**Kick-off: six-drive bionic right hand on a display stand**

Rehabilitation centres want a bionic hand that stands on a table, so that people can practise controlling one before they are fitted. The centres run it daily and pay for its repairs, so a damaged finger must be changed on site with ordinary hand tools while the others stay in. We plan for 150 a year. It is a premium product: reliability comes before price.

It is an adult right hand with six powered motions, one for each finger and two for the thumb. The fingers must curl into a fist. The hand may be 200 mm long from wrist to middle fingertip, 90 mm across the palm and 600 g. With its stand, the limits are 1.2 kg, 340 mm high and a footprint within 200 mm square.

Each fingertip carries 0.5 kg (5 N) and the thumb tip 1.5 kg (15 N), in any pose, with the stand free on a table. For rougher use it is bolted to benches with M5 inserts on 100 by 50 mm. Unloaded, the fingers close in 1.2 s and the thumb in 2 s. A grip holds with the power off, yet anyone can push a digit open by hand, and a knock breaks nothing. At switch-on it knows where each digit is without moving. It should run 1,000 loaded hours, indoors and dry, before an overhaul.

The hand comes off the stand without tools and goes back at any angle, in steps of 15 degrees or finer, with no plug to handle. Staff choose grips and watch signals on the stand itself. The supply is 7.4 V nominal and lasts three hours away from the mains. Charging is from the centres' 12 V adaptors, with 5.5 x 2.1 mm plugs.

We have our own toolroom and assembly benches, and regular suppliers for castings, mouldings, sheet metal, gears, springs, plating, heat treatment, printing, machining and electronics.

The designer's answer:

**Six drives inside an adult palm**

Size decides most of this. Four fingers in a palm under 90 mm leave at most 22 mm for each knuckle; I take a pitch of 19 mm, and everything that drives a knuckle has to live inside that. I fan the fingers at -6, -2, 2 and 6 degrees on a radius of 272 mm, which gives 19 mm at the knuckles.

The motors could sit in the stand and pull tendons, but the hand must lift off without tools, and every tendon would have to uncouple at the wrist. So the motors go in the hand. A gearmotor laid across the knuckle is out, since a suitable one is 42 mm long. A screw pushing a crank fits lengthwise, but over 90 degrees of travel its lever falls to 71% at both ends. A worm keeps its lever, lets the motor hang down into the palm and can hold a grip without current. I take the worm for all six drives.

A finger needs two bending joints but gets one motor. I couple the middle joint with a crossed link: one pin fixed in the knuckle block, the other in the tip. It bends the tip 103 degrees while the knuckle turns 90. The price is torque. With the finger straight, the tip turns 0.87 times as fast as the knuckle, so 5 N on the longest finger acts on 88 + 0.87 x 43 = 125 mm and takes 0.63 Nm. Slightly bent, the worst lever is about 133 mm, and it takes 0.67 Nm.

A 12 mm motor of 3.3 mNm, a 28:1 gearhead at 80% and a 23-tooth worm stage at 40% give 3.3 x 28 x 0.8 x 23 x 0.4 = 680 mNm. At 10,000 rpm the joint turns at 93 deg/s, so 90 degrees take 0.97 s.

The thumb's load acts 64 mm from its axis: 15 N is 0.96 Nm. A 10 mm motor of 1.3 mNm with a 120:1 gearhead at 73% gives about 1.04 Nm. It turns at 33 deg/s and covers its 60 degrees in 1.8 s. The swivel uses the same motor size at 36:1, for 0.34 Nm. That places the thumb but does not squeeze with it; the worm takes the load.

**Holding a grip, yet giving way**

The worm is module 0.6 with one start and a lead angle of 4.8 degrees, so it locks while friction stays above about 0.08. That is no wide margin with grease, and I want it tested.

A locked worm also means that a knock goes straight into the teeth. A slipping clutch at the motor would not help, because the worm stands between it and the finger. The clutch therefore sits inside the wheel: a hardened 7 degree cone on the joint's shaft, pressed by two disc springs under a nut. The nut is set on a torque gauge so that it slips at 2.4 Nm, which is 19 N at the longest fingertip and 38 N at the thumb. That protects the teeth and lets a person push a digit open.

At slip the tooth force is 2.4 Nm / 6.92 mm = 347 N, all of it thrust on the worm. Thrust bearings of 3 x 8 x 3.5 carry 590 N static, so the gearhead carries torque only. Behind the worm, a strap 1.25 mm thick and 8 mm wide ties the block's two lugs into a closed frame.

The worm is hardened and polished 420 stainless; the wheel is phosphor bronze. A plain cylindrical wheel would touch the worm almost at a point, so I throat it. At 900 wheels a year I don't buy a special hob: a fly cutter with the worm's profile, 0.3 mm larger across for clearance, is geared to the turning blank and fed along the worm's axis to sweep out the flanks.

After a slip, a sensor on the motor would have lost the joint. Each joint shaft carries a magnet in its head, read by an angle chip beside it, so position is known at switch-on.

**The thumb carries its own motor**

With the flexion motor in the palm, its drive would have to cross the swivel axis. I turn the unit over instead. The wheel is fixed to a bracket, and block, worm and motor travel round it inside the thumb's shell. The swivel's unit lies flat in the heel of the palm. The cost is a five-core lead across two moving joints; it is braided and runs in a free loop outside.

**What each family is made of**

Blocks, cheeks, links, bracket and chassis are 7075-T6, because they are thin and hold reamed bores. They are milled, or laser-cut and then reamed. Small round parts are turned in stainless steel, bronze or aluminium. Covers, finger shells, tip cores and the stand housing are sintered PA12. The shells are the commonest at 600 a year, and mould tools for so many different shapes would not pay. Printing asks for 0.2 mm of play round metal, so screw bosses bridge the gap to the cheeks. Fingertip pads are NBR, pressed in simple split moulds and glued on printed ribs.

**A stand that can be left alone**

The open thumb puts its 1.5 kg up to 103 mm from the column's centre. A floor no wider than the 85 mm column would tip: 1.5 x 60 = 90 kg mm against 0.95 x 42.5 = 40. I use a 5 mm aluminium floor, 152 by 179 mm, on nine feet. The nearest tipping line is then 69 mm out, and 1.5 x 34 = 51 stands against 0.95 x 69 = 66, less whatever the centre of mass leans that way. It may lean about 15 mm.

At the wrist, a knurled ring on M52 x 1 clamps the hand through a wave spring. Four 2 mm pins drop into a circle of 36 holes, so the steps are 10 degrees. A twist of 3 Nm is 33 N a pin. Two and a half turns of the ring let the hand lift 2.5 mm and turn. A four-pole coaxial plug connects at any angle.

The bridges limit the motors to 4 x 1 + 2 x 0.39 = 4.8 A, behind a 7 A fuse. The stand holds a two-cell pack of 2,600 mAh, its charger, a rocker switch and a 2.6 inch touch display.

**Putting it together, and changing a finger**

Each worm unit is built and its clutch set on the bench, then the finger is built onto it. The thumb and swivel go on the chassis first, then the hand board, then the fingers, then the covers. A finger stands on two dowel sleeves round two M2 screws. The second sleeve has a slot, so the spacing may stray by 0.1 mm either way. With both covers off, two screws and two plugs free a finger; it lifts 1 mm off its seats and slides out along its own length. The thumb sits deeper, and I count its exchange as a workshop job; the centres have yet to say whether that will do.

**Checking against the brief**

- Hand: 176 mm of 200 from ring to fingertip and about 78 mm of 90 across the palm at its widest, met. About 500 g of 600 by estimate, to be weighed.
- Whole product: 307 mm high (limit 340) on 152 by 179 mm (limit 200 square), met. I budget 950 g; a sum of the pieces comes nearer 1.08 kg. Both are under 1.2 kg, but without the table clamp; weight, footprint and height are to be checked again with it on.
- Fingertip 5 N: 0.67 of 0.68 Nm, and the finger's own weight takes up most of the rest. There is no real margin, so the gearhead needs a higher ratio; up to 34:1 still closes in 1.2 s. To be tested. Thumb 15 N: 0.96 of 1.04 Nm, not shown, since the 8% left rests on assumed efficiencies. It is to be tested too; if it falls short, the thumb needs a stronger motor.
- Closing without load: 0.97 s at 6 V and 1.8 s at 7.4 V. The fingers meet their 1.2 s; the thumb's time leaves out friction in its gears and is to be measured. When the pack falls below about 6.7 V, the thumb takes more than its 2 s. The controller must therefore count the pack as empty at 6.7 V, or higher if the measured time asks for it, and the three hours must be reached before that.
- Six motions and a full fist, bent 90 + 103 degrees: met.
- Free standing under load: not shown yet. I must work out the centre of mass for every wrist angle, also with all digits loaded at once, and then test it; if it leans too far, the feet move out. A sideways push of about 2 N at the fingertips still tips it (0.95 kg x 9.81 x 69 / 307), so rough use needs the four M5 holes on 100 by 50 mm, which are there.
- Opening a digit by hand on an ordinary table: missed. It takes 19 to 38 N, and 38 N at the thumb tip, 224 mm up, tips the stand with 8.5 Nm, where its own weight holds 0.95 x 9.81 x 0.069 = 0.64 Nm. The floor also needs a hand-tightened clamp, within the 120 g left under 1.2 kg, which the model doesn't have. I still have to work out which table tops it fits and how far it reaches under them: when the stand tips toward the table's edge, a jaw 40 mm inside the nearest feet must hold about 200 N. I also have to ask whether the part below the table top counts toward the 340 mm, of which 33 are left. No hand goes to a centre until a clamp has held while every digit is pushed open.
- Holding without power, and opening by hand with the stand bolted down: by worm and clutch, to be tested together. If a grip creeps, the worm needs a smaller lead angle.
- Knocks: the clutches give way only in the direction in which a joint turns. Knocks from the side, or against a stop, go into the metal, and so does a fall of the free stand. The stresses in cheeks, pins and M2 screws must be worked out, then tested.
- Position at switch-on, removal without tools or a plug to handle, 10 degree steps (limit 15) and exchange of the four fingers: met. Whether the thumb may be left to a workshop is for the centres to say.
- Control on the stand: the touch display and its serial line are there; the software is still to be written and tested.
- Three hours: 19 Wh allows at most 6.4 W on average, and somewhat less because the pack counts as empty at 6.7 V or higher; to be tested in real sessions. The 12 V jack fits.
- 1,000 loaded hours: to be tested. The wheels' bronze flanks or the motors' brushes will wear first.
- Price: not costed.

Some weak spots stay open. The joints are only packed with grease, and the life test must show whether they need seals. The sensor board between ring and middle finger has no hood; it needs one, or a coat of lacquer, before release. The clutches also limit a hook grip, to about 18 kg by estimate.

design.py (build123d, millimetres) builds the pieces and their assembly, and ends with product, the parts list, where each made piece names the folder of its shop programs. Its other words: bodies: what moves as one, the first standing still; joins: how the copies of a body hold; joints: a tree, each at 0 in the pose drawn; after: joints that move first; holds_by: the pair that keeps a setting, or hand, or load; stops: copies that meet at the end of a range; loops: pins that close a linkage; couples: gears, screws, belts and cables; cables: drawn only; order: each copy with the way it comes from, and how far; show: about six seconds of the product at work; comes_out: pulls right out; yearly: how many are made in a year; spec: the ratings, loads, sizes and flows of such a product; turn: leaves its place by turning; drives: what moves each axis; tools: tool points with their payload. Part 1 of 4:

FILE: design.py
"""Six-drive bionic right hand on its display stand. Millimetres and degrees; the palm faces -y, the thumb is at +x."""

import functools
import math
from bisect import bisect
from itertools import accumulate

from build123d import *


LEAD_IN = 0.3  # chamfer of bores
SLOT_PLAY = 0.1  # the second of two locating pins sits in a slot, and may stray so far each way
CAP_SCREW_L = 10  # one length for all ISO 4762 screws

# ---- Stand, in its own frame: the display faces -y
STAND_TURN = -10  # the hand is clamped this far round from the display
STAND_R, STAND_TOP, STAND_WALL, STAND_ROOF = 42.5, 109, 2.5, 4
CROWN_R, CROWN_FLARE = 34.5, 0.5  # corner radius of the hexagonal top, and its growth for each mm down
FOOT_H, FLOOR_T, FLOOR_SINK_D = 3, 5, 6.8
FLOOR_R, FLOOR_NOSE_R, FLOOR_NOSE_Y = 76, 45, -58  # wide enough for the load on the open thumb
FOOT_CIRCLE, FOOT_ANGLES, FRONT_FEET = 70, range(-45, 226, 45), [(-20, -91), (20, -91)]
BOLT_HOLE, BOLT_HOLES = 5.5, [(x, y) for x in (-50, 50) for y in (-25, 25)]  # M5 on 100 x 50, to bolt it to a bench
FLOOR_TOP = FOOT_H + FLOOR_T
WEDGE_W, WEDGE_TOP, WEDGE_BLEND, SLOPE = 52, 104.6, 6, 33
MOAT_D, MOAT_DEPTH = 53, 1  # the ring-shaped recess round the collar's foot
BEZEL_W, BEZEL_L, BEZEL_T = 53, 75, 10
BEZEL_FOOT = (-69.7, 41.5)  # y and z of the bezel's lower rear edge
WINDOW_W, WINDOW_L, WINDOW_FROM = 44, 58, 3.6
PANEL_W, PANEL_L, PANEL_T, PANEL_FROM = 46, 64, 6.4, 1.5  # 2.6 inch touch panel with its serial board
FOAM_W, FOAM_L, FOAM_T, FOAM_FITTED = 5, 50, 3, 2  # strips under the panel and the battery, squeezed by a third
BEZEL_SCREWS = [(x, 71.9) for x in (-22.5, 22.5)]
NOTCH_W, NOTCH_L, NOTCH_DEPTH = 8, 6.5, 3.5
FLOOR_SCREWS = [(-20, -81), (20, -81), (-33.5, 15), (33.5, 15)]
PACK_W, PACK_L, PACK_H, PACK_Y = 37, 67, 19, -38.5  # 2S 18650 pack
PACK_TOP = FOAM_FITTED + PACK_H
HOLDER_SCREWS, HOLDER_LUG_T = [(-24.5, -14), (24.5, -14)], 2
STAND_BOARD, STAND_BOARD_Y, STAND_BOARD_T, STAND_POST_H = (50, 32), 13.5, 1.6, 6
STAND_BOARD_HOLES = [(-21, -12), (21, -12), (-21, 12), (21, 12)]
SWITCH_Z, JACK_Z, PORT_Y = 52, 34, 40  # rear panel

# ---- Wrist. Heights of the hand count from HAND_Z
HAND_Z = 131
WRIST_THREAD, WRIST_PITCH = 52, 1  # M52 x 1
COLLAR_D, COLLAR_BORE, COLLAR_H, COLLAR_NECK_H = 48, 40, 16.5, 8.5
COLLAR_THREAD_TOP = 13.2  # the ring is off this thread before it reaches the palm
COLLAR_BEAD_D, COLLAR_BEAD = 51, (1.5, 2.5)
DIMPLE_D, DIMPLE_DEPTH, DIMPLE_ANGLE, DIMPLE_Z = 2, 0.3, -55, 5
COLLAR_SCREW_R, COLLAR_SCREW_ANGLES, COLLAR_TAP_L = 21, (45, 135, 225, 315), 6.8
COLLAR_FLOOR_H, COLLAR_PILOT_D, COLLAR_PILOT_L = 9.5, 36.5, 2
RING_D, RING_H, RING_LIP, RING_BORE, WASHER_T = 56, 11.5, 2, 47, 0.5
INDEX_R, INDEX_STEPS, INDEX_HOLE_D, INDEX_HOLE_L = 22.5, 36, 2.1, 2.4  # the collar's circle of holes, one each 10 degrees
INDEX_PINS, INDEX_PIN_L, INDEX_SEAT, WRIST_LIFT = 4, 4, 2, 2.5  # the wrist plate's pins, and the lift that frees them
INDEX_VENT = (1.9, 3)  # the drilled hole beyond a pin's reamed seat; it opens under the ring
KNURL_FLUTES, KNURL_D, KNURL_CREST = 120, 2.5, 0.4  # the straight knurl, as milled round flutes
PLATE_FLANGE_D, PLATE_FLANGE_T, PLATE_NECK_D, PLATE_H = 50, 2.5, 46, 8.5
SPIGOT_D, SPIGOT_L, PLATE_POCKET_D, PLATE_ROOF = 39.94, 6, 36.5, 4
PLATE_RECESS_D, PLATE_RECESS = 41.1, 1  # pilot of the chassis
PLATE_SCREW_R, PLATE_SCREW_ANGLES, WRIST_TAP_L = 15, (200, 235, 305, 340), 8.5
LEAD_SLOT, LEAD_SLOT_Y = (17, 8), 10.5  # passes the wrist lead's plug
COAX_D, COAX_PIN_D, COAX_PIN_L, COAX_PILOT_D, COAX_FLANGE_T, COAX_L = 10, 6, 5.5, 4, 2, 9  # four-pole coaxial plug and socket
COAX_SCREWS, COAX_TAP_L = [(-9, 0), (9, 0)], 5

# ---- Worm unit, in its own frame: x is the joint's axis, the worm lies at +y, the motor hangs toward -z
MODULE, TEETH, FLANK_ANGLE, CENTRES, WHEEL_W, WHEEL_R = 0.6, 23, 20, 10.5, 4.9, 7.8
BACKLASH, TIP_CLEARANCE = 0.05, 0.15
WORM_D, WORM_ROOT, WORM_L = 8, 5.3, 9
LEAD_ANGLE = math.degrees(math.asin(MODULE / 7.15))  # on a working diameter of 7.15: the worm locks itself
LEAD = math.pi * MODULE / math.cos(math.radians(LEAD_ANGLE))
WORM_GAP = 0.41  # width of the thread's groove at its root
CONE_D, CONE_ANGLE, CONE_TOP, HUB_TOP = 8.8, 7, 1, 1.25  # the clutch: its diameter in the wheel's middle, half its angle, and its large end in wheel and hub
HUB_END, HUB_PLAY = -3.8, 0.04  # the hub's small end, and its play on the hexagon, which retaining compound fills
DISC_D, DISC_BORE, DISC_T, DISC_RISE, DISC_COUNT = 10, 5.2, 0.5, 0.07, 2  # DIN 2093 A 10, nested; as fitted, pressed down from a free rise of 0.25
NUT_THREAD, NUT_PITCH, NUT_KEY, NUT_THREAD_FROM = 11, 0.5, 6, 1.9  # M11 x 0.5 in the wheel, for the nut that sets the clutch
NUT_SEAT = HUB_TOP + DISC_COUNT * DISC_T + DISC_RISE
MOTOR_SIZES = {"finger": (12, 42), "thumb": (10, 40), "swivel": (10, 37)}  # planetary gearmotors, across and long
MOTOR_SHAFT, MOTOR_FLAT, SHAFT_PLAY, NOSE_D, NOSE_FLAT, NOSE_L = 3, 2.5, 0.03, 6, 2.5, 2.8
THRUST_D, THRUST_T, THRUST_WASHER, SHIM_D, SHIM_T = 8, 3.5, 1, 6, 0.2  # F3-8M, and DIN 988 shims of 0.1 to 0.35 in all, picked for 0.02 to 0.07 of float
WORM_BUSH_D, WORM_BUSH_BORE, WORM_BUSH_L, WORM_BUSH_STOP = 4, 2, 2.5, 3.4
LUG_BUSH_D, LUG_BUSH_L, LUG_BUSH_FLANGE = 4.5, 2, (5.7, 0.4)  # the worm's second bearing, in the lug on the motor's side
PRESS_FIT = 0.03  # interference of the bushes, the sleeves, the tip axle and the hexagon
BARREL_R, BLOCK_W, SLOT_W, SLOT_END = 10.5, 8, 3, -1.5
BLOCK_JOURNAL, PLATE_JOURNAL, JOURNAL_PLAY, JOURNAL_END = 10.5, 12.5, 0.07, 4.1  # the hard anodising and the cone's spread take 0.035 of the play
WHEEL_ROOM, WHEEL_ROOM_W = 7.95, 5
BLOCK_BACK, BLOCK_TOP, MOTOR_SEAT = 16, 11, -13
SET_SCREW_Z, NOSE_ROOM = MOTOR_SEAT + 1.8, MOTOR_SEAT + NOSE_L + 0.1 + LUG_BUSH_FLANGE[1]
WORM_ROOM_FROM, WINDOW_FRONT, WORM_ROOM_TO, REBATE, CORNER_R, RELIEF_R = 5.2, 6.3, 14.75, 6.6, 1.3, 1.05
WORM_ROOM = (-WORM_L / 2 - THRUST_T, WORM_L / 2 + SHIM_T + THRUST_T)
FOOT_FRONT, SIDE_PLATE_END, SIDE_PLATE_BACK, SIDE_PLATE_EYE = -4.5, -19.6, 6.4, 7.2
FOOT_ENDS = {"finger": -23, "thumb": -29, "swivel": -28}
MOUNT_X, MOUNT_HOLES = -1.2, {"finger": (-14.5, -20.5), "swivel": (-14.5, -25.5)}
SLEEVE_D, SLEEVE_BORE, SLEEVE_PLAY, SLEEVE_SEAT, SLEEVE_PROUD = 3.2, 2.1, 0.02, 1.5, 0.9  # a dowel sleeve round each mounting screw
SWIVEL_SLOT = (-4.5, 1)  # y and z where the slot in the swivel's barrel ends
SIDE_SCREWS = {"finger": [(-2.3, -17.2), (1.9, -12.3)], "thumb": [(2.4, -9.8), (2.4, -16.6)], "swivel": [(2.4, -9.8), (2.4, -16.6)]}
SIDES = {"finger": 1, "thumb": -1, "swivel": -1}  # the way along x in which side plate and sensor lie
ANCHOR, ANCHOR_EAR, SIDE_DOWEL = (3.8, 9.1), 2.4, (1.6, -17.2)  # fixed pin of the link, and the side plate's second pin
PIN_SLOT_W = 2.02  # a side plate's slot, a slip fit on its second ISO 2338 2 m6 pin
STOP_PIN_L, STOP_PLAY = 12, 0.05
HEX_HOLE, SHAFT_HEAD_D, SHAFT_HEAD_T = 4, 7.5, 1
HEX_AF = HEX_HOLE + PRESS_FIT
HUB_HEX = HEX_AF + HUB_PLAY
CLIP_GROOVE, CLIP_T, CLIP_END = 3.2, 0.6, 1.5  # DIN 6799 3.2
MAGNET_D, MAGNET_T, MAGNET_SINK = 6, 1, 0.5  # magnetised across its diameter
SENSOR_R, SENSOR_T, SPACER_D, SPACER_L = 9, 0.8, 3.6, 4.2
SPACER_PILOT, SPACER_PILOT_L, SPACER_PLAY, SPACER_BORE = 2.5, (1.4, 0.7), 0.03, 1.7  # its ends sit in the side plate and in the board
SENSOR_PADS = {"finger": (5.9, -11.5), "thumb": (5.9, -13.2), "swivel": (5.9, -13.2)}  # where the lead is soldered
SENSOR_X, CHIP_T = BLOCK_W / 2 + SPACER_L, 0.8
CHEEK_T, CHEEK_IN = 2, 4.15
CHEEK_OUT = CHEEK_IN + CHEEK_T
SHAFT_END = CHEEK_OUT + 0.05

# ---- Fingers, in the frame of their worm unit
KNUCKLE_Y, KNUCKLE_H, FAN_R, FINGER_RANGE = -6.2, 80, 272, 90
FINGERS = {"little": (-6, "Short"), "ring": (-2, "Medium"), "middle": (2, "Long"), "index": (6, "Medium")}  # fan angle, tip
TIP_L = {"Short": 40.5, "Medium": 44.5, "Long": 51}
PIVOT, LINK_PIN = (3.5, 45), (-3.7, 50)  # middle joint, and the link's pin in the tip
CRANK = (LINK_PIN[0] - PIVOT[0], LINK_PIN[1] - PIVOT[1])
SHELL_SCREWS = [(0, 15.5), (3.2, 33)]
FINGER_W, FINGER_EDGE, SHELL_WALL, SHELL_WINDOW_W, SHELL_WINDOW_Z = 16, 3, 1.2, 9, 29.5
PRINT_PLAY = 0.2  # between a printed shell and the metal in it
SHELL_BOSS_D = 4.6  # inside the shell, under each screw, down to the cheek
SCREW_HEAD_D, SCREW_HEAD_RIM, SHELL_SCREW_L = 3.8, 0.3, 4  # ISO 7046 M2
LINK_W, LINK_PAD_W, LINK_TONGUE_W, LINK_EYE, PIN_D, LINK_HOLE = 2.8, 7, 2, 1.9, 2, 2.05
LINK_SHOULDERS, LINK_SHOULDER_R = [((-9, 46.8), (2, 40.4)), ((2, 29.7), (-9, 35.5))], 2  # the two ends of its wide part
TONGUE_W, TIP_PLATE_T, BUSH_D = 8, 1.2, 5
AXLE_D, AXLE_PLAY, AXLE_MOUTH, AXLE_TAP_L = 3.2, 0.04, 2.6, 3.7
AXLE_END = FINGER_W / 2 - SCREW_HEAD_RIM - (SCREW_HEAD_D - AXLE_MOUTH) / 2  # the screw's head seats in its countersink
PAD_FROM, PAD_RIB_W, GLUE_GAP = 17.5, 3.6, 0.05

# ---- Thumb
SWIVEL_AT, SWIVEL_RANGE = (22.5, -10.2, 15), 80
THUMB_OFFSET = (34.2, -11.8, 15.5)  # flexion axis from the swivel axis
FLEXION = (2.5, 2)  # x and z of that axis in the thumb's shell
THUMB_TILT = 10  # lean of the worm unit inside the shell
THUMB_RANGE = (-51, 9)  # shut, it stands a key's thickness from the bent index finger
LUG_R, POST_W, POST_LEAN, ELBOW_R, ARM_TOP, WEB = 6.5, 10, 15, 8, -1.7, (10.9, 14.2)
ARM_EDGES = (40, 247)  # where the arm's two edges leave the lug
SWIVEL_STOP_R, THUMB_STOP_R, DOWEL_EAR = 9.7, 9.85, 1.8
THUMB_BARREL_R, TAIL_W = 8.6, 5
THUMB_DOWELS, TAIL_DOWEL, TAIL_DOWEL_L, TAIL_BOLT = [(4.6, 11.6), (-2.3, -11.8)], (2.6, -26.8), 10, (1.6, -22.6)  # in the worm unit
THUMB_SHELL_DOWELS = [(THUMB_DOWELS[1], STOP_PIN_L, BLOCK_W), (TAIL_DOWEL, TAIL_DOWEL_L, TAIL_W)]  # place, length, and the block's width there
WIRE_HOLE, WIRE_HOLE_D = (2.4, -13.2), 1.6  # takes the sensor's wires through the block
MOTOR_PLAY, BLISTER_Y = 0.5, 10.9
THUMB_CAP, FACET = 61, [(-9.63, -14), (-7.67, 29.5)]  # the rubber tip, and y and z of the flat on the front
THUMB_SLOT_TOP = 0.5  # of the arched slot in its back, where the lead goes in
THUMB_HEAD = 58.5  # the front half is whole from here up
THUMB_SCREW, THUMB_SCREW_SEAT, TAIL_BOLT_SEAT = (5.4, 35.5), 2.1, 4.7

# ---- Palm
PALM_FOOT, PALM_WALL, SEAM_GAP = 3, 1.5, 0.1
SEAM = [(5, 0), (5, 25), (-1.5, 52), (-1.5, 95)]  # y and height of the joint between the covers
HEEL = (19.5, 25, 12.7, 13.5)  # half width, half height and depth of the heel's bulge, and the height of its crest
DECK, HOOD_WALL = -9.5, 1  # top of the palm, below the knuckle line
PALM_SCREWS = [(-18, 63.7), (18, 63.7)]
HEEL_SCREW = (-11.6, 22.3)  # a driver reaches it between the board and the swivel's motor
THUMB_LEAD_D, LEAD_SQUEEZE = 2.4, 0.25
LEAD_CLIP, LEAD_CLIP_WAY = (31, -3.5, 32), (-0.1, -0.7, -0.7)  # grips the thumb's lead inside the palm
PAD_FACE, PAD_T = -17.8, 1
THUMB_WINDOW = (11.5, 7, 22)  # its inner edge, sill and lintel
LEAD_NOTCH, LEAD_NOTCH_D = (28.3, 22.4), 4.4  # in the lintel, behind the thumb
SEAT_Y = KNUCKLE_Y + FOOT_FRONT
CHASSIS_FRONT, CHASSIS_BACK, CHASSIS_HEEL, CHASSIS_TOP = SEAT_Y - 4, SEAT_Y + 0.5, -18.2, -11.2
PALM_SCREW_SEAT = CHASSIS_FRONT - 0.5
CHASSIS_FOOT_R, CHASSIS_FOOT_W, CHASSIS_FOOT, CHASSIS_FOOT_BACK = 20.5, 34.6, (2, 8), -1.5
POSTS, POST_L, BACK_POST_L = [(-17.1, 51.5), (17.1, 51.5), (-15.9, 35), (15.9, 35)], 22, 4
BOARD_W, BOARD_H, BOARD_T, BOARD_AT = 54, 36, 1.2, 43
BOARD_Y = CHASSIS_BACK + POST_L
BOARD_NOTCH = (23.5, -5.5, 5.5)  # lets the thumb's lead turn forward
# Sockets: kind, then the middle of the mouth on the board and the way that it faces (0 is the board's +x)
SOCKET_SIZES = {"Motor": (4, 4.3, 2.9), "Sensor": (5, 4.3, 2.9), "Thumb": (7, 4.3, 2.9), "Wrist": (12, 7.7, 2),
                "Battery": (11.8, 8.5, 11), "Power": (7.9, 8.5, 11), "Hand": (15.6, 5.8, 10), "Display": (10, 4.5, 6), "Charge": (6, 4.5, 6)}
LOW_ROW, TOP_ROW = -16.8, 17.5
HAND_SOCKETS = {"little motor": ("Motor", 17.5, LOW_ROW, -90), "ring motor": ("Motor", 11.4, LOW_ROW, -90), "middle motor": ("Motor", -9.1, LOW_ROW, -90),
                "index motor": ("Motor", -22.2, LOW_ROW, -90), "swivel motor": ("Motor", 23.5, LOW_ROW, -90), "little sensor": ("Sensor", 20.5, TOP_ROW, 90),
                "ring sensor": ("Sensor", 2.5, TOP_ROW, 90), "middle sensor": ("Sensor", -12.5, TOP_ROW, 90), "index sensor": ("Sensor", -19.6, TOP_ROW, 90),
                "swivel sensor": ("Sensor", -15.6, LOW_ROW, -90), "thumb": ("Thumb", -23, 0, 180), "wrist": ("Wrist", 1.2, LOW_ROW, -90)}
STAND_SOCKETS = {"battery": ("Battery", -11.2, -9.5), "switch": ("Power", -0.1, -9.5), "hand": ("Hand", 11, 3), "display": ("Display", 10.4, -10), "charge": ("Charge", -20.5, -1.5)}
VH_PITCH, VH_PINS = 3.96, {"Battery": (-1, 0, 1), "Power": (-0.5, 0.5)}

# Sections of the sculpted bodies: z, x from, x to, y from, y to, fullness toward -y, fullness toward +y (2 is an ellipse).
# The palm adds the fullness of its back on the thumb's side, and the y of its widest line
PALM_ROWS = [
    (2, -23, 23, -23, 23, 2, 2, 2, 0), (4, -23.8, 23.8, -22.6, 23.4, 2.1, 2, 2, 0.5), (7, -26.9, 26.8, -20.8, 23.6, 2.6, 2.1, 2.1, 2),
    (13, -30.7, 31.3, -18.6, 23.4, 3.7, 2.3, 2.2, 3), (22, -32.2, 34, -17.8, 23, 5, 2.7, 2.4, 3), (33, -33.3, 35.5, -17.7, 22.4, 6, 3, 2.5, 1.5),
    (46, -34.8, 37.4, -17.7, 21.9, 6, 3.2, 2.6, -0.5), (55, -35.5, 38.8, -17.9, 21, 6, 3.4, 2.5, -2), (60, -35.6, 39.1, -18.7, 20.2, 6, 3.7, 2.6, -2),
    (66, -35.6, 39.1, -17.8, 18.6, 6, 4.4, 2.8, -2), (72, -35.7, 39.1, -15.8, 16.8, 6, 5.2, 3.2, -2), (82, -36.6, 39.2, -14, 15, 6, 6.4, 4.1, -2),
    (93, -37.8, 39.4, -13, 13.6, 6, 7, 5.2, -2)]
THUMB_ROWS = [
    (-13.5, -7, 1, -5, 5, 3.2, 3.2), (-12.7, -11.3, 4.6, -7.8, 7.8, 3.2, 3.2), (-10, -15, 8.8, -9.2, 9.2, 3.3, 3.3),
    (-5, -17, 11.7, -9.5, 9.5, 3.4, 3.4), (0, -17, 12.3, -9.5, 9.5, 3.4, 3.4), (11, -14.6, 11.1, -8.8, 8.8, 3.2, 3.2),
    (21, -12.4, 10.7, -8.4, 8.4, 3, 3), (28, -10.8, 9.4, -7.7, 7.7, 2.8, 2.8), (37, -9.4, 8.5, -7.5, 7.5, 2.8, 2.8),
    (50, -8, 8.4, -7.4, 7.4, 2.7, 2.7), (60, -7.9, 7.4, -7.1, 7.1, 2.6, 2.6), (66, -7, 6.5, -6.5, 6.5, 2.5, 2.5),
    (70.5, -4, 5.9, -4.9, 4.9, 2.3, 2.3), (72.3, -1, 4.4, -2.8, 2.8, 2.1, 2.1), (72.8, 1, 2.8, -1, 1, 2, 2)]


def tip_rows(length):
    """A fingertip from its pivot: straight at first, then with a fixed bend toward the palm."""
    rows = [(-6, 7.2, -11.8, 5.3, 3.4), (5, 7.3, -11.8, 5.3, 3.4), (length * 0.38, 7.3, -12.2, 4.4, 2.8), (length - 19, 7.4, -14.3, 2.5, 2.6),
            (length - 12, 7.1, -15.8, -1.6, 2.5), (length - 6.3, 6.2, -15.2, -4.2, 2.3), (length - 2.8, 4.6, -13.2, -5.6, 2.2),
            (length - 0.6, 2.5, -11, -7, 2), (length, 0.8, -9.6, -8.2, 2)]
    return [(z, -half, half, y0, y1, n, n) for z, half, y0, y1, n in rows]


# ---------------------------------------------------------------- sketches and lofts


def polar(r, angle):
    return r * math.cos(math.radians(angle)), r * math.sin(math.radians(angle))


def outline(*corners):
    """A polygon; a corner (u, v, r) is rounded with the radius r."""
    with BuildSketch() as sketch:
        with BuildLine():
            Polyline(*[c[:2] for c in corners], close=True)
        make_face()
        for c in corners:
            if len(c) == 3:
                fillet(sketch.vertices().sort_by_distance((c[0], c[1], 0))[0], c[2])
    return sketch.sketch


def box(u0, u1, v0, v1, r=0):
    return outline(*[(u, v, r) if r else (u, v) for u, v in ((u0, v0), (u1, v0), (u1, v1), (u0, v1))])


def discs(d, *centres):
    with BuildSketch() as sketch:
        with Locations(*(centres or [(0, 0)])):
            Circle(d / 2)
    return sketch.sketch


def hexagon(across_flats, turn=0):
    with BuildSketch() as sketch:
        RegularPolygon(across_flats / 2, 6, major_radius=False, rotation=turn)
    return sketch.sketch


def lever(a, ra, b, rb):
    """Two circles and the tangents between them."""
    way, lean = math.degrees(math.atan2(b[1] - a[1], b[0] - a[0])), math.degrees(math.acos((ra - rb) / math.dist(a, b)))
    on = lambda c, r, angle: Vector(c) + Vector(polar(r, angle))
    with BuildSketch() as sketch:
        with BuildLine():
            ThreePointArc(on(a, ra, way + lean), on(a, ra, way + 180), on(a, ra, way - lean))
            Line(on(a, ra, way - lean), on(b, rb, way - lean))
            ThreePointArc(on(b, rb, way - lean), on(b, rb, way), on(b, rb, way + lean))
            Line(on(b, rb, way + lean), on(a, ra, way + lean))
        make_face()
    return sketch.sketch


def arc_slot(r, start, sweep, width):
    with BuildSketch() as sketch:
        with BuildLine():
            path = CenterArc((0, 0), r, start, sweep)
        SlotArc(path, width)
    return sketch.sketch


def slot_ends(first, second):
    """The two centres of the slot round the second of two locating pins; they lie in line with the first."""
    along = (Vector(second) - Vector(first)).normalized() * SLOT_PLAY
    return [(end.X, end.Y) for end in (Vector(second) - along, Vector(second) + along)]


def locating_slot(width, first, second):
    with BuildSketch() as sketch:
        SlotCenterPoint(second, slot_ends(first, second)[1], width)
    return sketch.sketch


def round_off(sketch, r, *places):
    """Rounds the corners of a sketch that lie nearest to the places."""
    with BuildSketch() as rounded:
        add(sketch)
        for place in places:
            fillet(rounded.vertices().sort_by_distance((*place, 0))[0], r)
    return rounded.sketch


def side(x):
    """Sketch plane for (y, z) outlines; it extrudes toward +x."""
    return Plane.YZ.offset(x)


def front(y):
    """Sketch plane for (x, z) outlines; it extrudes toward -y."""
    return Plane.XZ.offset(-y)


def level(z):
    return Plane.XY.offset(z)


def prism(sketch, plane, start, end):
    """The sketch drawn out between two side, front or level planes."""
    with BuildPart() as part:
        extrude(plane(start) * sketch, end - start, dir={side: (1, 0, 0), front: (0, 1, 0), level: (0, 0, 1)}[plane])
    return part.part


def turned(*corners):
    """A body of revolution about z from its (radius, z) corners."""
    with BuildPart() as part:
        revolve(Plane.XZ * outline(*corners), Axis.Z)
    return part.part


def tube(d, bore, z0, z1, edge=0.15):
    """A sleeve with lead-in chamfers on its outside."""
    return turned((bore / 2, z0), (d / 2 - edge, z0), (d / 2, z0 + edge), (d / 2, z1 - edge), (d / 2 - edge, z1), (bore / 2, z1))


def even(rows, count):
    """Rows at even steps, on curves that pass through the given ones and never overshoot them."""
    steps = [math.hypot(b[0] - a[0], max(abs(v - u) for u, v in zip(a[1:5], b[1:5]))) for a, b in zip(rows, rows[1:])]
    rates = [[(v - u) / h for u, v in zip(a, b)] for a, b, h in zip(rows, rows[1:], steps)]
    slopes = [rates[0], *([2 * p * q / (p + q) if p * q > 0 else 0 for p, q in zip(a, b)] for a, b in zip(rates, rates[1:])), rates[-1]]
    out = []
    for i in range(count):
        s, k = i * sum(steps) / (count - 1), 0
        while k < len(steps) - 1 and s > steps[k]:
            s, k = s - steps[k], k + 1
        t, h = s / steps[k], steps[k]
        out.append([(1 + 2 * t) * (1 - t) ** 2 * a + t * (1 - t) ** 2 * h * p + t * t * (3 - 2 * t) * b + t * t * (t - 1) * h * q
                    for a, b, p, q in zip(rows[k], rows[k + 1], slopes[k], slopes[k + 1])])
    return out


def section(row, count, swell=None):
    """A closed superelliptic spline; swell(x, y, z) gives the y of a bulge on it."""
    z, x0, x1, y0, y1, n0, n1, *more = row
    (n2, mid), fine = more or (n1, (y0 + y1) / 2), []
    for k in range(721):
        c, s = polar(1, 45 + k / 2)
        n, depth = (n2 if c > 0 else n1, y1 - mid) if s > 0 else (n0, mid - y0)
        r = (abs(c) ** n + abs(s) ** n) ** (-1 / n)
        fine.append(Vector((x0 + x1) / 2 + (x1 - x0) / 2 * c * r, mid + depth * s * r, z))
    run = [0, *accumulate((b - a).length for a, b in zip(fine, fine[1:]))]
    spots = [(bisect(run, s := run[-1] * k / count) - 1, s) for k in range(count)]
    points = [fine[i] + (fine[i + 1] - fine[i]) * ((s - run[i]) / (run[i + 1] - run[i])) for i, s in spots]
    if swell:
        points = [Vector(p.X, swell(p.X, p.Y, z), z) for p in points]
    return Wire([Edge.make_spline(points, periodic=True, parameters=list(range(count + 1)))])


def skin(rows, levels, count, swell=None):
    return Solid.make_loft([section(row, count, swell) for row in even(rows, levels)])


def inset(rows, wall):
    """The rows of the room inside a skin."""
    near = [(rows[max(k - 1, 0)], rows[min(k + 1, len(rows) - 1)]) for k in range(len(rows))]
    return [(r[0], *(r[i] + wall * math.hypot(1, (b[i] - a[i]) / (b[0] - a[0])) * (1 if i % 2 else -1) for i in range(1, 5)), *r[5:]) for r, (a, b) in zip(rows, near)]


@functools.cache
def palm_skin(wall=0):
    """The palm from wrist to knuckles, with the heel's bulge blended into its front."""
    wide, high, deep, crest = HEEL[0] - wall, HEEL[1] - wall, HEEL[2] - wall, HEEL[3]

    def heel(x, y, z):
        inside = 1 - (x / wide) ** 2 - (max(z - crest, 0) / high) ** 2 - (min(z - crest, 0) / (1.2 * high)) ** 2
        crown = -12.3 - deep * (math.sqrt(inside) if inside > 0.25 else inside + 0.25)
        return min(y, crown) - max(1.6 - abs(y - crown), 0) ** 2 / 6.4 if y < -8 else y

    rows = PALM_ROWS
    if wall:  # the front wall is thicker behind the pad
        rows = [(z, x0, x1, y0 + 0.7 * (25 < z < 62), *rest) for z, x0, x1, y0, *rest in inset(rows, wall)]
    return skin(rows, 30, 64, heel)


@functools.cache
def tip_skin(length):
    return skin(tip_rows(length), 20, 16)


@functools.cache
def thumb_skin():
    return skin(THUMB_ROWS, 34, 24)


# ---------------------------------------------------------------- frames

STAND = Rot(0, 0, STAND_TURN)
SCREEN = Pos(0, *BEZEL_FOOT) * Rot(90 - SLOPE, 0, 0)  # in the stand: y runs up the slope, z out of it
HAND = Pos(0, 0, HAND_Z)
SWIVEL = Pos(SWIVEL_AT) * Rot(0, 90, 0)  # the swivel's worm unit, in the hand
THUMB_UNIT = Pos(FLEXION[0], 0, FLEXION[1]) * Rot(0, THUMB_TILT, 0) * Location(Plane((0, 0, 0), (0, -1, 0), (0, 0, -1)))  # the thumb's worm unit, in the thumb


ALONG_X = Rot(0, 90, 0)  # lays a turned piece along the joint's axis
BOARD = Location(Plane((0, BOARD_Y, BOARD_AT), (-1, 0, 0), (0, 1, 0)))  # the hand board, in the hand


def beside(kind, x):
    """In a worm unit, this far out on its sensor's side; z points further out, and y along the unit's z."""
    return Location(Plane((SIDES[kind] * x, 0, 0), (0, SIDES[kind], 0), (SIDES[kind], 0, 0)))


def seen_from_sensor(kind, *points):
    """Points (y, z) of a worm unit, on its side plate or its sensor board."""
    return [(SIDES[kind] * y, z) for y, z in points]


def fan(angle):
    """A finger's worm unit, in the hand."""
    return Pos(0, KNUCKLE_Y, KNUCKLE_H - FAN_R) * Rot(0, angle, 0) * Pos(0, 0, FAN_R)


def below_knuckles(height):
    """All of the hand, seen from the front, that lies under an arc at this height from the knuckle line."""
    return discs(2 * (FAN_R + height), (0, KNUCKLE_H - FAN_R))


def pilot_hole(d, depth):
    """A blind hole from z = 0 downward, with the drill's point."""
    return turned((0, 0), (d / 2, 0), (d / 2, -depth), (0, -depth - 0.3 * d))


def tapped_hole(d, pitch, depth):
    """A blind thread from z = 0 downward, drilled two pitches deeper."""
    core, end = (d - pitch) / 2, -depth - 2 * pitch
    return turned((0, 0), (d / 2, 0), (d / 2, -depth), (core, -depth), (core, end), (0, end - 0.6 * core))


def lead_in(d):
    """The chamfer at the mouth of a hole that runs from z = 0 downward."""
    return turned((0, 0), (d / 2 + LEAD_IN, 0), (d / 2 - LEAD_IN, -2 * LEAD_IN), (0, -2 * LEAD_IN))


def countersink(head, hole, land, depth):
    return turned((0, 1), (head / 2, 1), (head / 2, -land), (hole / 2, -land - (head - hole) / 2), (hole / 2, -depth), (0, -depth))


# ---------------------------------------------------------------- stand


def stand_body(wall=0):
    """A round column under a hexagonal crown, with the display's wedge; with a wall, the room inside it."""
    bottom, top = (FLOOR_TOP - 1, STAND_TOP - STAND_ROOF) if wall else (FLOOR_TOP, STAND_TOP)
    slope_y = lambda z: BEZEL_FOOT[0] + (z - BEZEL_FOOT[1]) * math.tan(math.radians(SLOPE)) + wall / math.cos(math.radians(SLOPE))
    with BuildPart() as body:
        for z in (bottom, top):
            with BuildSketch(level(z)):
                RegularPolygon(CROWN_R + CROWN_FLARE * (STAND_TOP - z) - 1.25 * wall, 6)
        loft(ruled=True)
        add(prism(discs(2 * (STAND_R - wall)), level, 0, 2 * STAND_TOP), mode=Mode.INTERSECT)
        ridge = WEDGE_TOP - 2 * wall
        add(prism(outline((slope_y(bottom), bottom), (0, bottom), (0, ridge), (slope_y(ridge), ridge)), side, wall - WEDGE_W / 2, WEDGE_W / 2 - wall))
        if not wall:
            flanks = [face for face in body.faces().filter_by(Axis.X) if abs(abs(face.center().X) - WEDGE_W / 2) < 0.01]
            fillet([e for face in flanks for e in face.edges() if e.center().Y > slope_y(e.center().Z) + 1 and bottom + 1 < e.center().Z < ridge - 1], WEDGE_BLEND)
        add(prism(box(-60, 60, -60, 100), level, -wall, 30).moved(SCREEN), mode=Mode.SUBTRACT)
        add(prism(box(-20, 20, JACK_Z - 12, SWITCH_Z + 12), front, PORT_Y - 0.8 * wall, 50), mode=Mode.SUBTRACT)  # rear panel
    return body.part


def make_stand_housing():
    with BuildPart() as room:
        add(stand_body(STAND_WALL))
        add(prism(discs(8, *FLOOR_SCREWS), level, FLOOR_TOP, FLOOR_TOP + 8), mode=Mode.SUBTRACT)
        add(prism(discs(7.6, *BEZEL_SCREWS), level, -6.5, 0).moved(SCREEN), mode=Mode.SUBTRACT)
    with BuildPart() as housing:
        add(stand_body())
        add(room.part, mode=Mode.SUBTRACT)
        for opening in (box(FOAM_W + 0.5 - PANEL_W / 2, PANEL_W / 2 - FOAM_W - 0.5, 5, PANEL_L - 4, 3), box(-12.3, 12.3, -0.1, 10)):  # behind the panel
            add(prism(opening, level, -STAND_WALL - 0.5, 1).moved(SCREEN), mode=Mode.SUBTRACT)
        add(prism(discs(3, *BEZEL_SCREWS), level, -5, 1).moved(SCREEN), mode=Mode.SUBTRACT)
        add(prism(discs(4, *FLOOR_SCREWS), level, FLOOR_TOP, FLOOR_TOP + 6), mode=Mode.SUBTRACT)
        with BuildSketch(level(STAND_TOP)):
            Circle(COLLAR_PILOT_D / 2 + 0.15)
            with Locations([polar(COLLAR_SCREW_R, a) for a in COLLAR_SCREW_ANGLES]):
                Circle(1.7)
        extrude(amount=-STAND_ROOF, mode=Mode.SUBTRACT)
        add(prism(discs(MOAT_D) - discs(COLLAR_D), level, STAND_TOP - MOAT_DEPTH, STAND_TOP), mode=Mode.SUBTRACT)
        add(prism(box(-9.6, 9.6, SWITCH_Z - 6.5, SWITCH_Z + 6.5), front, PORT_Y - 4, PORT_Y + 1), mode=Mode.SUBTRACT)
        add(prism(discs(8.3, (0, JACK_Z)), front, PORT_Y - 4, PORT_Y + 1), mode=Mode.SUBTRACT)
    return housing.part


def make_bezel():
    with BuildPart() as bezel:
        extrude(box(-BEZEL_W / 2, BEZEL_W / 2, 0, BEZEL_L, 2.5), BEZEL_T)
        chamfer(bezel.faces().sort_by(Axis.Z)[-1].edges(), 0.6)
        extrude(box(-PANEL_W / 2 - 0.2, PANEL_W / 2 + 0.2, PANEL_FROM - 0.2, PANEL_FROM + PANEL_L + 0.2), FOAM_FITTED + PANEL_T, mode=Mode.SUBTRACT)
        extrude(box(-WINDOW_W / 2, WINDOW_W / 2, WINDOW_FROM, WINDOW_FROM + WINDOW_L, 0.8), BEZEL_T, mode=Mode.SUBTRACT)
        for way in (-1, 1):
            notch = box(*sorted((way * (BEZEL_W / 2 - NOTCH_W), way * BEZEL_W)), BEZEL_L - NOTCH_L, BEZEL_L + 5, 2)
            add(prism(notch, level, BEZEL_T - NOTCH_DEPTH, BEZEL_T), mode=Mode.SUBTRACT)
        extrude(discs(2.4, *BEZEL_SCREWS), BEZEL_T, mode=Mode.SUBTRACT)
        add(prism(discs(2, (BEZEL_W / 2 - 2.5, BEZEL_L - NOTCH_L - 2.2)), level, BEZEL_T - 0.7, BEZEL_T), mode=Mode.SUBTRACT)  # dimple under the right screw
        # Hook under the lower edge of the housing's opening
        hook = outline((0, 0), (0, -STAND_WALL - 0.1), (-1.8, -STAND_WALL - 0.1), (-2.5, -3), (-2.5, -4.2), (PANEL_FROM - 0.2, -4.2), (PANEL_FROM - 0.2, 0))
        add(prism(hook, side, -12, 12))
    return bezel.part


def floor_outline():
    return lever((0, 0), FLOOR_R, (0, FLOOR_NOSE_Y), FLOOR_NOSE_R)


STAND_POSTS = [(x, y + STAND_BOARD_Y) for x, y in STAND_BOARD_HOLES]
FEET = [*(polar(FOOT_CIRCLE, angle) for angle in FOOT_ANGLES), *FRONT_FEET]


def make_floor():
    """The plate that the stand is screwed on."""
    with BuildPart() as floor:
        extrude(floor_outline(), FLOOR_T, dir=(0, 0, 1))
        extrude(discs(3, *HOLDER_SCREWS, *STAND_POSTS), FLOOR_T, mode=Mode.SUBTRACT)
        extrude(discs(BOLT_HOLE, *BOLT_HOLES), FLOOR_T, mode=Mode.SUBTRACT)
        with Locations([Pos(p) * Rot(180, 0, 0) for p in FLOOR_SCREWS]):
            add(countersink(FLOOR_SINK_D, 3.4, 0.001, FLOOR_T), mode=Mode.SUBTRACT)
    return floor.part


def make_battery_holder():
    """A hood that holds the pack down on the floor."""
    wall, half_w, half_l = 1.6, PACK_W / 2 + 0.2, PACK_L / 2 + 0.2
    with BuildPart() as holder:
        extrude(box(-half_w - wall, half_w + wall, PACK_Y - half_l - wall, PACK_Y + half_l + wall, 2), PACK_TOP + wall)
        extrude(lever(HOLDER_SCREWS[0], 4, HOLDER_SCREWS[1], 4), HOLDER_LUG_T)
        extrude(box(-half_w, half_w, PACK_Y - half_l, PACK_Y + half_l), PACK_TOP, mode=Mode.SUBTRACT)
        with BuildSketch(level(PACK_TOP)):
            with Locations((0, PACK_Y - 15), (0, PACK_Y + 15)):
                RectangleRounded(26, 22, 4)
        extrude(amount=wall, mode=Mode.SUBTRACT)
        extrude(discs(3.4, *HOLDER_SCREWS), HOLDER_LUG_T, mode=Mode.SUBTRACT)
    return holder.part


def stand_board_outline():
    with BuildSketch() as sketch:
        RectangleRounded(*STAND_BOARD, 2)
    return sketch.sketch


def make_stand_board():
    """Fuse, switch loop, two-cell charger and the display's regulator."""
    with BuildPart() as board:
        with BuildSketch():
            add(stand_board_outline())
            add(discs(3.2, *STAND_BOARD_HOLES), mode=Mode.SUBTRACT)
            add(discs(1.7, *[(x + pin * VH_PITCH, y + 0.55) for kind, x, y in STAND_SOCKETS.values() for pin in VH_PINS.get(kind, ())]), mode=Mode.SUBTRACT)  # JST VH pins
        extrude(amount=STAND_BOARD_T)
    return board.part


# ---------------------------------------------------------------- wrist


def collar_corners():
    body, thread, bead, pilot, bore, nose = COLLAR_D / 2, WRIST_THREAD / 2, COLLAR_BEAD_D / 2, COLLAR_PILOT_D / 2, COLLAR_BORE / 2, PLATE_FLANGE_D / 2
    return [(COAX_D / 2, -COLLAR_PILOT_L), (pilot - 0.4, -COLLAR_PILOT_L), (pilot, 0.4 - COLLAR_PILOT_L), (pilot, 0), (body, 0), (body, COLLAR_BEAD[0]),
            (bead, COLLAR_BEAD[0]), (bead, COLLAR_BEAD[1]), (body, COLLAR_BEAD[1]), (body, COLLAR_NECK_H), (thread, COLLAR_NECK_H), (thread, COLLAR_THREAD_TOP - 0.3), (thread - 0.3, COLLAR_THREAD_TOP),
            (nose, COLLAR_THREAD_TOP), (nose, COLLAR_H - 0.5), (nose - 0.5, COLLAR_H), (bore + 0.5, COLLAR_H), (bore, COLLAR_H - 0.5), (bore, COLLAR_FLOOR_H), (COAX_D / 2, COLLAR_FLOOR_H)]


INDEX_HOLES, INDEX_PLACES = ([polar(INDEX_R, 360 * k / count) for k in range(count)] for count in (INDEX_STEPS, INDEX_PINS))


def make_collar():
    with BuildPart() as collar:
        add(turned(*collar_corners()))
        with Locations([Pos(*p, COLLAR_H) for p in INDEX_HOLES]):
            add(pilot_hole(INDEX_HOLE_D, INDEX_HOLE_L), mode=Mode.SUBTRACT)
            add(lead_in(INDEX_HOLE_D), mode=Mode.SUBTRACT)
        with Locations([Pos(polar(COLLAR_SCREW_R, a)) * Rot(180, 0, 0) for a in COLLAR_SCREW_ANGLES]):
            add(tapped_hole(3, 0.5, COLLAR_TAP_L), mode=Mode.SUBTRACT)
        with Locations([Pos(*p, -COLLAR_PILOT_L) * Rot(180, 0, 0) for p in COAX_SCREWS]):
            add(tapped_hole(2, 0.4, COAX_TAP_L), mode=Mode.SUBTRACT)
        with Locations(Rot(0, 0, DIMPLE_ANGLE) * Pos(COLLAR_D / 2, 0, DIMPLE_Z) * ALONG_X):
            add(pilot_hole(DIMPLE_D, DIMPLE_DEPTH), mode=Mode.SUBTRACT)
    return collar.part


RING_RELIEF = (WRIST_THREAD + 0.4, 2)


def knurl_centres():
    """The centres of the first flute and of the crest beside it, whose circles touch."""
    crest = Vector(polar(RING_D / 2 - KNURL_CREST, 180 / KNURL_FLUTES))
    return Vector(crest.X + math.sqrt((KNURL_D / 2 + KNURL_CREST) ** 2 - crest.Y ** 2), 0), crest


def knurl_outline():
    flute, crest = knurl_centres()
    touch = crest + (flute - crest).normalized() * KNURL_CREST
    pitch, off = 360 / KNURL_FLUTES, math.degrees(math.atan2(touch.Y, touch.X))
    with BuildSketch() as sketch:
        with BuildLine():
            for k in range(KNURL_FLUTES):
                ThreePointArc(polar(touch.length, k * pitch - off), polar(flute.X - KNURL_D / 2, k * pitch), polar(touch.length, k * pitch + off))
                ThreePointArc(polar(touch.length, k * pitch + off), polar(RING_D / 2, (k + 0.5) * pitch), polar(touch.length, (k + 1) * pitch - off))
        make_face()
    return sketch.sketch


def make_ring():
    """Knurled nut that holds the wrist plate down on the collar, through the wave spring."""
    out, thread, under, (relief, width) = RING_D / 2, WRIST_THREAD / 2, RING_H - RING_LIP, RING_RELIEF
    with BuildPart() as ring:
        extrude(knurl_outline(), RING_H, dir=(0, 0, 1))
        add(turned((thread, 0), (out - 0.6, 0), (out + 0.5, 1.1), (out + 0.5, RING_H - 1.5), (out - 1, RING_H), (RING_BORE / 2, RING_H), (RING_BORE / 2, under),
                   (relief / 2, under), (relief / 2, under - width), (thread, under - width)), mode=Mode.INTERSECT)
    return ring.part


def lead_slot():
    with BuildSketch() as sketch:
        with Locations((0, LEAD_SLOT_Y)):
            SlotOverall(*LEAD_SLOT)
    return sketch.sketch


PLATE_SCREWS = [polar(PLATE_SCREW_R, a) for a in PLATE_SCREW_ANGLES]
PLATE_CEILING = PLATE_H - PLATE_RECESS - PLATE_ROOF


def make_wrist_plate():
    spigot, flange, neck = SPIGOT_D / 2, PLATE_FLANGE_D / 2, PLATE_NECK_D / 2
    with BuildPart() as plate:
        add(turned((0, PLATE_CEILING), (PLATE_POCKET_D / 2, PLATE_CEILING), (PLATE_POCKET_D / 2, -SPIGOT_L), (spigot - 0.6, -SPIGOT_L), (spigot, 0.6 - SPIGOT_L),
                   (spigot, 0), (flange, 0), (flange, PLATE_FLANGE_T), (neck, PLATE_FLANGE_T), (neck, PLATE_H - 0.4), (neck - 0.4, PLATE_H),
                   (PLATE_RECESS_D / 2 + LEAD_IN, PLATE_H), (PLATE_RECESS_D / 2, PLATE_H - LEAD_IN), (PLATE_RECESS_D / 2, PLATE_H - PLATE_RECESS), (0, PLATE_H - PLATE_RECESS)))
        with BuildSketch():
            with Locations(PLATE_SCREWS):
                Circle(1.7)
            add(lead_slot())
            add(discs(2, *COAX_SCREWS))
            Circle(COAX_PILOT_D / 2)
        extrude(amount=PLATE_H, mode=Mode.SUBTRACT)
        for d, depth in ((PIN_D, INDEX_SEAT), INDEX_VENT):
            extrude(discs(d, *INDEX_PLACES), depth, mode=Mode.SUBTRACT)
    return plate.part


# ---------------------------------------------------------------- worm unit


def swivel_stop(edge, way, turn):
    """The pin that an edge of the bracket's arm meets when the thumb has swivelled so far."""
    angle = edge + way * math.degrees(math.acos((LUG_R + PIN_D / 2 + STOP_PLAY) / SWIVEL_STOP_R)) - turn
    return polar(SWIVEL_STOP_R, angle)[::-1]


SIDE_PINS = {"finger": [ANCHOR, SIDE_DOWEL], "thumb": THUMB_DOWELS, "swivel": [swivel_stop(ARM_EDGES[0], -1, 0), swivel_stop(ARM_EDGES[1], 1, SWIVEL_RANGE)]}
SIDE_SEATS = {"finger": SLOT_W / 2, "thumb": WHEEL_ROOM_W / 2, "swivel": WHEEL_ROOM_W / 2}
THUMB_SHUT = 90 + THUMB_TILT - POST_LEAN - THUMB_RANGE[1]  # where the bracket's stop pin lies in the unit when the thumb is shut


FOOT_BACKS = {kind: CENTRES - d / 2 - 0.8 for kind, (d, _) in MOTOR_SIZES.items()}


def frame_outline(kind, *foot_front):
    """The foot, and the two lugs of the worm with the strap that ties them together behind it."""
    foot_back = FOOT_BACKS[kind]
    return outline((0, 0), *foot_front, (foot_back, FOOT_ENDS[kind], 0.8), (foot_back, MOTOR_SEAT, CORNER_R), (BLOCK_BACK, MOTOR_SEAT, 0.8), (BLOCK_BACK, BLOCK_TOP, 1.5), (ANCHOR[0], BLOCK_TOP))


def body_outline(kind, set_back=0):
    """A block from the side: its frame, its barrel round the wheel and the ears of its pins."""
    face, (y, z) = FOOT_FRONT + set_back, SIDE_PINS[kind][0]
    with BuildSketch() as sketch:
        if kind == "thumb":
            add(frame_outline(kind, (face, 0), (face, -13, 3), (0.4, FOOT_ENDS[kind], 0.8)))
            add(lever((0, 0), THUMB_BARREL_R, polar(THUMB_STOP_R - 0.6, THUMB_SHUT + THUMB_RANGE[1] - THUMB_RANGE[0] + 12), 1.5))
            add(outline((y - 2.2, 0), (y - 2.2, z + DOWEL_EAR, 1.5), (y + 1.4, z + DOWEL_EAR, 1.5), (y + 5.4, BLOCK_TOP - 1)))
        else:
            add(frame_outline(kind, (face, 0), (face, FOOT_ENDS[kind], 0.8)))
            if kind == "finger":
                add(lever((0, 0), BARREL_R, ANCHOR, ANCHOR_EAR))
            else:
                Circle(BARREL_R)
                add(discs(2 * DOWEL_EAR, (y, z)))
                add(discs(2 * (DOWEL_EAR + SLOT_PLAY), SIDE_PINS[kind][1]))
                add(box(y, ANCHOR[0], 0, BLOCK_TOP))
    return sketch.sketch

def stop_notch():
    """The thumb's stop pin runs in this notch, and meets its ends."""
    short = math.degrees((CORNER_R - PIN_D / 2 - STOP_PLAY) / THUMB_STOP_R)
    return arc_slot(THUMB_STOP_R, THUMB_SHUT + short, THUMB_RANGE[1] - THUMB_RANGE[0] - 2 * short, 2 * CORNER_R)


def side_outline(kind, set_back=0):
    """The outline that a block and its side plate share, with room for the cutter in its corners."""
    with BuildSketch() as sketch:
        add(body_outline(kind, set_back))
        if kind == "thumb":
            add(stop_notch(), mode=Mode.SUBTRACT)
    corners = {"finger": [(FOOT_FRONT, -9.5), (5.3, BLOCK_TOP)], "thumb": [(FOOT_FRONT, -7.3), (8.8, BLOCK_TOP)], "swivel": [(FOOT_FRONT, -10.6), (-5.9, -8.7), (-0.9, 10.4), (2, BLOCK_TOP)]}
    return round_off(sketch.sketch, CORNER_R, *corners[kind])


def worm_room(start=WORM_ROOM_FROM, r=CORNER_R):
    """For the worm and its thrust bearings; its rear corners are relieved for their washers."""
    low, high = WORM_ROOM
    with BuildSketch() as sketch:
        add(outline((start, low, r), (WORM_ROOM_TO - 1, low), (WORM_ROOM_TO, low + 0.7), (WORM_ROOM_TO, high - 0.7), (WORM_ROOM_TO - 1, high), (start, high, r)))
        add(discs(2 * RELIEF_R, (WORM_ROOM_TO - 1, low + 0.7), (WORM_ROOM_TO - 1, high - 0.7)))
    return sketch.sketch


def block_outline(kind):
    with BuildSketch() as sketch:
        add(side_outline(kind))
        add(worm_room(WINDOW_FRONT, RELIEF_R), mode=Mode.SUBTRACT)
    return sketch.sketch


def side_plate_seat():
    return box(-15, REBATE, -35, 15)


def barrel_slots(kind):
    """A knuckle's slot passes the link; the swivel's shows its wheel in the palm's window."""
    return {"finger": [box(-15, REBATE, SLOT_END, 15)], "thumb": [], "swivel": [box(-15, SWIVEL_SLOT[0], SWIVEL_SLOT[1], 15)]}[kind]


def tail_step():
    """The end of the thumb's foot is thinned, and its shell is bolted on there."""
    return box(-15, REBATE, -35, SIDE_PLATE_END)


def mount_holes(kind):
    """The x and z of the two screws in a block's foot."""
    return [(SIDES[kind] * MOUNT_X, z) for z in MOUNT_HOLES[kind]]


def drive_block(kind):
    way, half = SIDES[kind], BLOCK_W / 2
    with BuildPart() as block:
        add(prism(block_outline(kind), side, -half, half))
        sunk = [(side_plate_seat(), SIDE_SEATS[kind]), (discs(2 * WHEEL_ROOM), -WHEEL_ROOM_W / 2), (worm_room(), -WHEEL_ROOM_W / 2),
                (discs(BLOCK_JOURNAL), -half), (discs(PIN_D, *SIDE_PINS[kind]), -half), (discs(1.6, *SIDE_SCREWS[kind]), -half)]
        for sketch, floor in sunk + [(slot, -SLOT_W / 2) for slot in barrel_slots(kind)]:
            add(prism(sketch, side, *sorted((way * floor, way * half))), mode=Mode.SUBTRACT)
        with Locations(beside(kind, -WHEEL_ROOM_W / 2)):
            add(lead_in(BLOCK_JOURNAL), mode=Mode.SUBTRACT)
        with Locations(beside(kind, SIDE_SEATS[kind]) * Pos(seen_from_sensor(kind, SIDE_PINS[kind][1])[0])):
            add(lead_in(PIN_D), mode=Mode.SUBTRACT)
        for d, top in ((NOSE_D, NOSE_ROOM), (LUG_BUSH_D, 0), (WORM_BUSH_D, WORM_ROOM[1] + WORM_BUSH_L), (WORM_BUSH_STOP, BLOCK_TOP)):
            add(prism(discs(d, (0, CENTRES)), level, MOTOR_SEAT, top), mode=Mode.SUBTRACT)
        with Locations(Pos(0, CENTRES, MOTOR_SEAT) * Rot(180, 0, 0)):
            add(lead_in(NOSE_D), mode=Mode.SUBTRACT)
        add(prism(discs(2, (0, SET_SCREW_Z)), front, CENTRES, BLOCK_BACK), mode=Mode.SUBTRACT)
        if kind == "thumb":
            add(prism(tail_step(), side, TAIL_W / 2, half), mode=Mode.SUBTRACT)
            for d, centre in ((PIN_D, TAIL_DOWEL), (2.2, TAIL_BOLT), (WIRE_HOLE_D, WIRE_HOLE)):
                add(prism(discs(d, centre), side, -half, half), mode=Mode.SUBTRACT)
        else:
            for d, end in ((2, FOOT_BACKS[kind] + CORNER_R), (SLEEVE_D, FOOT_FRONT + SLEEVE_SEAT)):
                add(prism(discs(d, *mount_holes(kind)), front, FOOT_FRONT, end), mode=Mode.SUBTRACT)
    return block.part


def make_knuckle_block():
    return drive_block("finger")


def make_thumb_block():
    return drive_block("thumb")


def make_swivel_block():
    return drive_block("swivel")


def side_plate_outline(kind):
    """Seen from the sensor's side."""
    with BuildSketch() as sketch:
        add(side_outline(kind, 0.1))
        add(box(-15, SIDE_PLATE_BACK, SIDE_PLATE_END, 15) + discs(2 * SIDE_PLATE_EYE), mode=Mode.INTERSECT)
        if SIDES[kind] < 0:
            mirror(about=Plane.YZ, mode=Mode.REPLACE)
    return sketch.sketch


def side_plate_holes(kind):
    """Diameters and centres: the journal, the first pin, the spacers' pilots and, in the thumb, the way of the wires."""
    holes = [(PLATE_JOURNAL, [(0, 0)]), (PIN_D, SIDE_PINS[kind][:1]), (SPACER_PILOT, SIDE_SCREWS[kind])] + [(WIRE_HOLE_D, [WIRE_HOLE])] * (kind == "thumb")
    return [(d, seen_from_sensor(kind, *centres)) for d, centres in holes]


def side_plate(kind):
    """One pin, in a reamed hole, places it on its block; the other, in a slot, only keeps it from turning."""
    thickness, recess = BLOCK_W / 2 - SIDE_SEATS[kind], WHEEL_ROOM_W / 2 - SIDE_SEATS[kind]
    pins = seen_from_sensor(kind, *SIDE_PINS[kind])
    with BuildPart() as plate:
        extrude(side_plate_outline(kind), thickness, dir=(0, 0, 1))
        for d, centres in side_plate_holes(kind):
            extrude(discs(d, *centres), thickness, mode=Mode.SUBTRACT)
        extrude(locating_slot(PIN_SLOT_W, *pins), thickness, mode=Mode.SUBTRACT)
        chamfer(plate.edges(Select.LAST).group_by(Axis.Z)[0], LEAD_IN)
        if recess:
            extrude(discs(2 * WHEEL_ROOM), recess, mode=Mode.SUBTRACT)
        add(lead_in(PLATE_JOURNAL).moved(Pos(0, 0, recess) * Rot(180, 0, 0)), mode=Mode.SUBTRACT)
    return plate.part


def make_knuckle_side_plate():
    return side_plate("finger")


def make_thumb_side_plate():
    return side_plate("thumb")


def make_swivel_side_plate():
    return side_plate("swivel")


def worm_bore():
    """A slip fit on the gearhead's flatted shaft."""
    with BuildSketch() as sketch:
        Circle(MOTOR_SHAFT / 2)
        add(box(MOTOR_FLAT - MOTOR_SHAFT / 2 + 0.02, 3, -3, 3), mode=Mode.SUBTRACT)
    return sketch.sketch


def worm_corners():
    half = [(0, WORM_L / 2), (WORM_ROOT / 2 - 0.1, WORM_L / 2), (WORM_D / 2, WORM_L / 2 - 0.7)]
    return half + [(r, -z) for r, z in reversed(half)]


def make_worm():
    """One start, right hand, 20 degree flanks, hardened and polished; it slides on the flat of the gearhead's shaft."""
    root, top = WORM_ROOT / 2, WORM_D / 2 + 0.1
    mouth = WORM_GAP / 2 + (top - root) * math.tan(math.radians(FLANK_ANGLE))
    groove = Solid.sweep((Plane.XZ * outline((root, -WORM_GAP / 2), (top, -mouth), (top, mouth), (root, WORM_GAP / 2))).face(), Wire(Helix(LEAD, LEAD, root).edges()), is_frenet=True)
    with BuildPart() as worm:
        add(turned(*worm_corners()))
        for turn in range(-3, 3):
            add(groove.moved(Pos(0, 0, turn * LEAD)), mode=Mode.SUBTRACT)
        extrude(worm_bore(), WORM_L, both=True, mode=Mode.SUBTRACT)
        with Locations([Rot(turn, 0, 0) * Pos(0, 0, WORM_L / 2) for turn in (0, 180)]):
            CounterSinkHole(1, MOTOR_SHAFT / 2 + LEAD_IN, 1, 90)
    return worm.part


def make_worm_bush():
    """The end of the gearhead's shaft runs in it."""
    with BuildPart() as bush:
        add(tube(WORM_BUSH_D + PRESS_FIT, WORM_BUSH_BORE, 0, WORM_BUSH_L, 0.2))
    return bush.part


def lug_bush_corners():
    (flange, thick), r = LUG_BUSH_FLANGE, (LUG_BUSH_D + PRESS_FIT) / 2
    return [(r - 0.15, LUG_BUSH_L - thick), (r, LUG_BUSH_L - thick - 0.15), (r, 0), (flange / 2, 0), (flange / 2, -thick)]


def make_lug_bush():
    """It has less play than the gearhead's own bearing, and so takes the mesh's side force off it."""
    corners = lug_bush_corners()
    with BuildPart() as bush:
        add(turned((MOTOR_SHAFT / 2, corners[0][1]), *corners, (MOTOR_SHAFT / 2, corners[-1][1])))
        add(lead_in(MOTOR_SHAFT - LEAD_IN).moved(Pos(0, 0, corners[-1][1]) * Rot(180, 0, 0)), mode=Mode.SUBTRACT)
    return bush.part


def sleeve_corners():
    tight, loose, edge = (SLEEVE_D + PRESS_FIT) / 2, (SLEEVE_D - SLEEVE_PLAY) / 2, 0.15
    return [(loose - edge, SLEEVE_PROUD), (loose, SLEEVE_PROUD - edge), (loose, -0.1), (tight, -0.2), (tight, edge - SLEEVE_SEAT), (tight - edge, -SLEEVE_SEAT)]


def make_dowel_sleeve():
    """Pressed into a block's foot round a mounting screw."""
    with BuildPart() as sleeve:
        add(turned((SLEEVE_BORE / 2, SLEEVE_PROUD), *sleeve_corners(), (SLEEVE_BORE / 2, -SLEEVE_SEAT)))
    return sleeve.part


PITCH_R, THROAT_R, GAP_R = TEETH * LEAD / 2 / math.pi, WORM_ROOT / 2 + TIP_CLEARANCE, WORM_D / 2 + TIP_CLEARANCE


def gap_side(r, z, way):
    """How far round, in degrees, the worm's thread reaches on one side of a tooth gap as it rolls through, at the radius r in the plane z."""
    reach, angles = math.acos(min((CENTRES - math.sqrt(GAP_R ** 2 - z ** 2)) / r, 1)), []
    for k in range(-100, 101):
        turn = reach * k / 100
        depth = CENTRES - r * math.cos(turn)
        half = (LEAD - WORM_GAP + BACKLASH) / 2 - (math.hypot(z, depth) - WORM_ROOT / 2) * math.tan(math.radians(FLANK_ANGLE))
        flank = LEAD * math.atan2(z, depth) / 2 / math.pi + way * half
        angles.append(turn - (r * math.sin(turn) - flank) / PITCH_R)
    return math.degrees(way * max(way * angle for angle in angles))


def gap_section(z):
    """The tooth gap on +x in the plane z; its root follows the worm round."""
    root = CENTRES - math.sqrt(GAP_R ** 2 - z ** 2)
    radii = [root + (WHEEL_R + 0.05 - root) * share for share in (0, 0.07, 0.2, 0.35, 0.55, 0.78, 1)]
    low, high = ([polar(r, gap_side(r, z, way)) for r in radii] for way in (-1, 1))
    with BuildSketch() as sketch:
        with BuildLine():
            Spline(*low)
            Polyline(low[-1], (WHEEL_R + 0.5, 0), high[-1])
            Spline(*high[::-1])
            Line(high[0], low[0])
        make_face()
    return (level(z) * sketch.sketch).face()
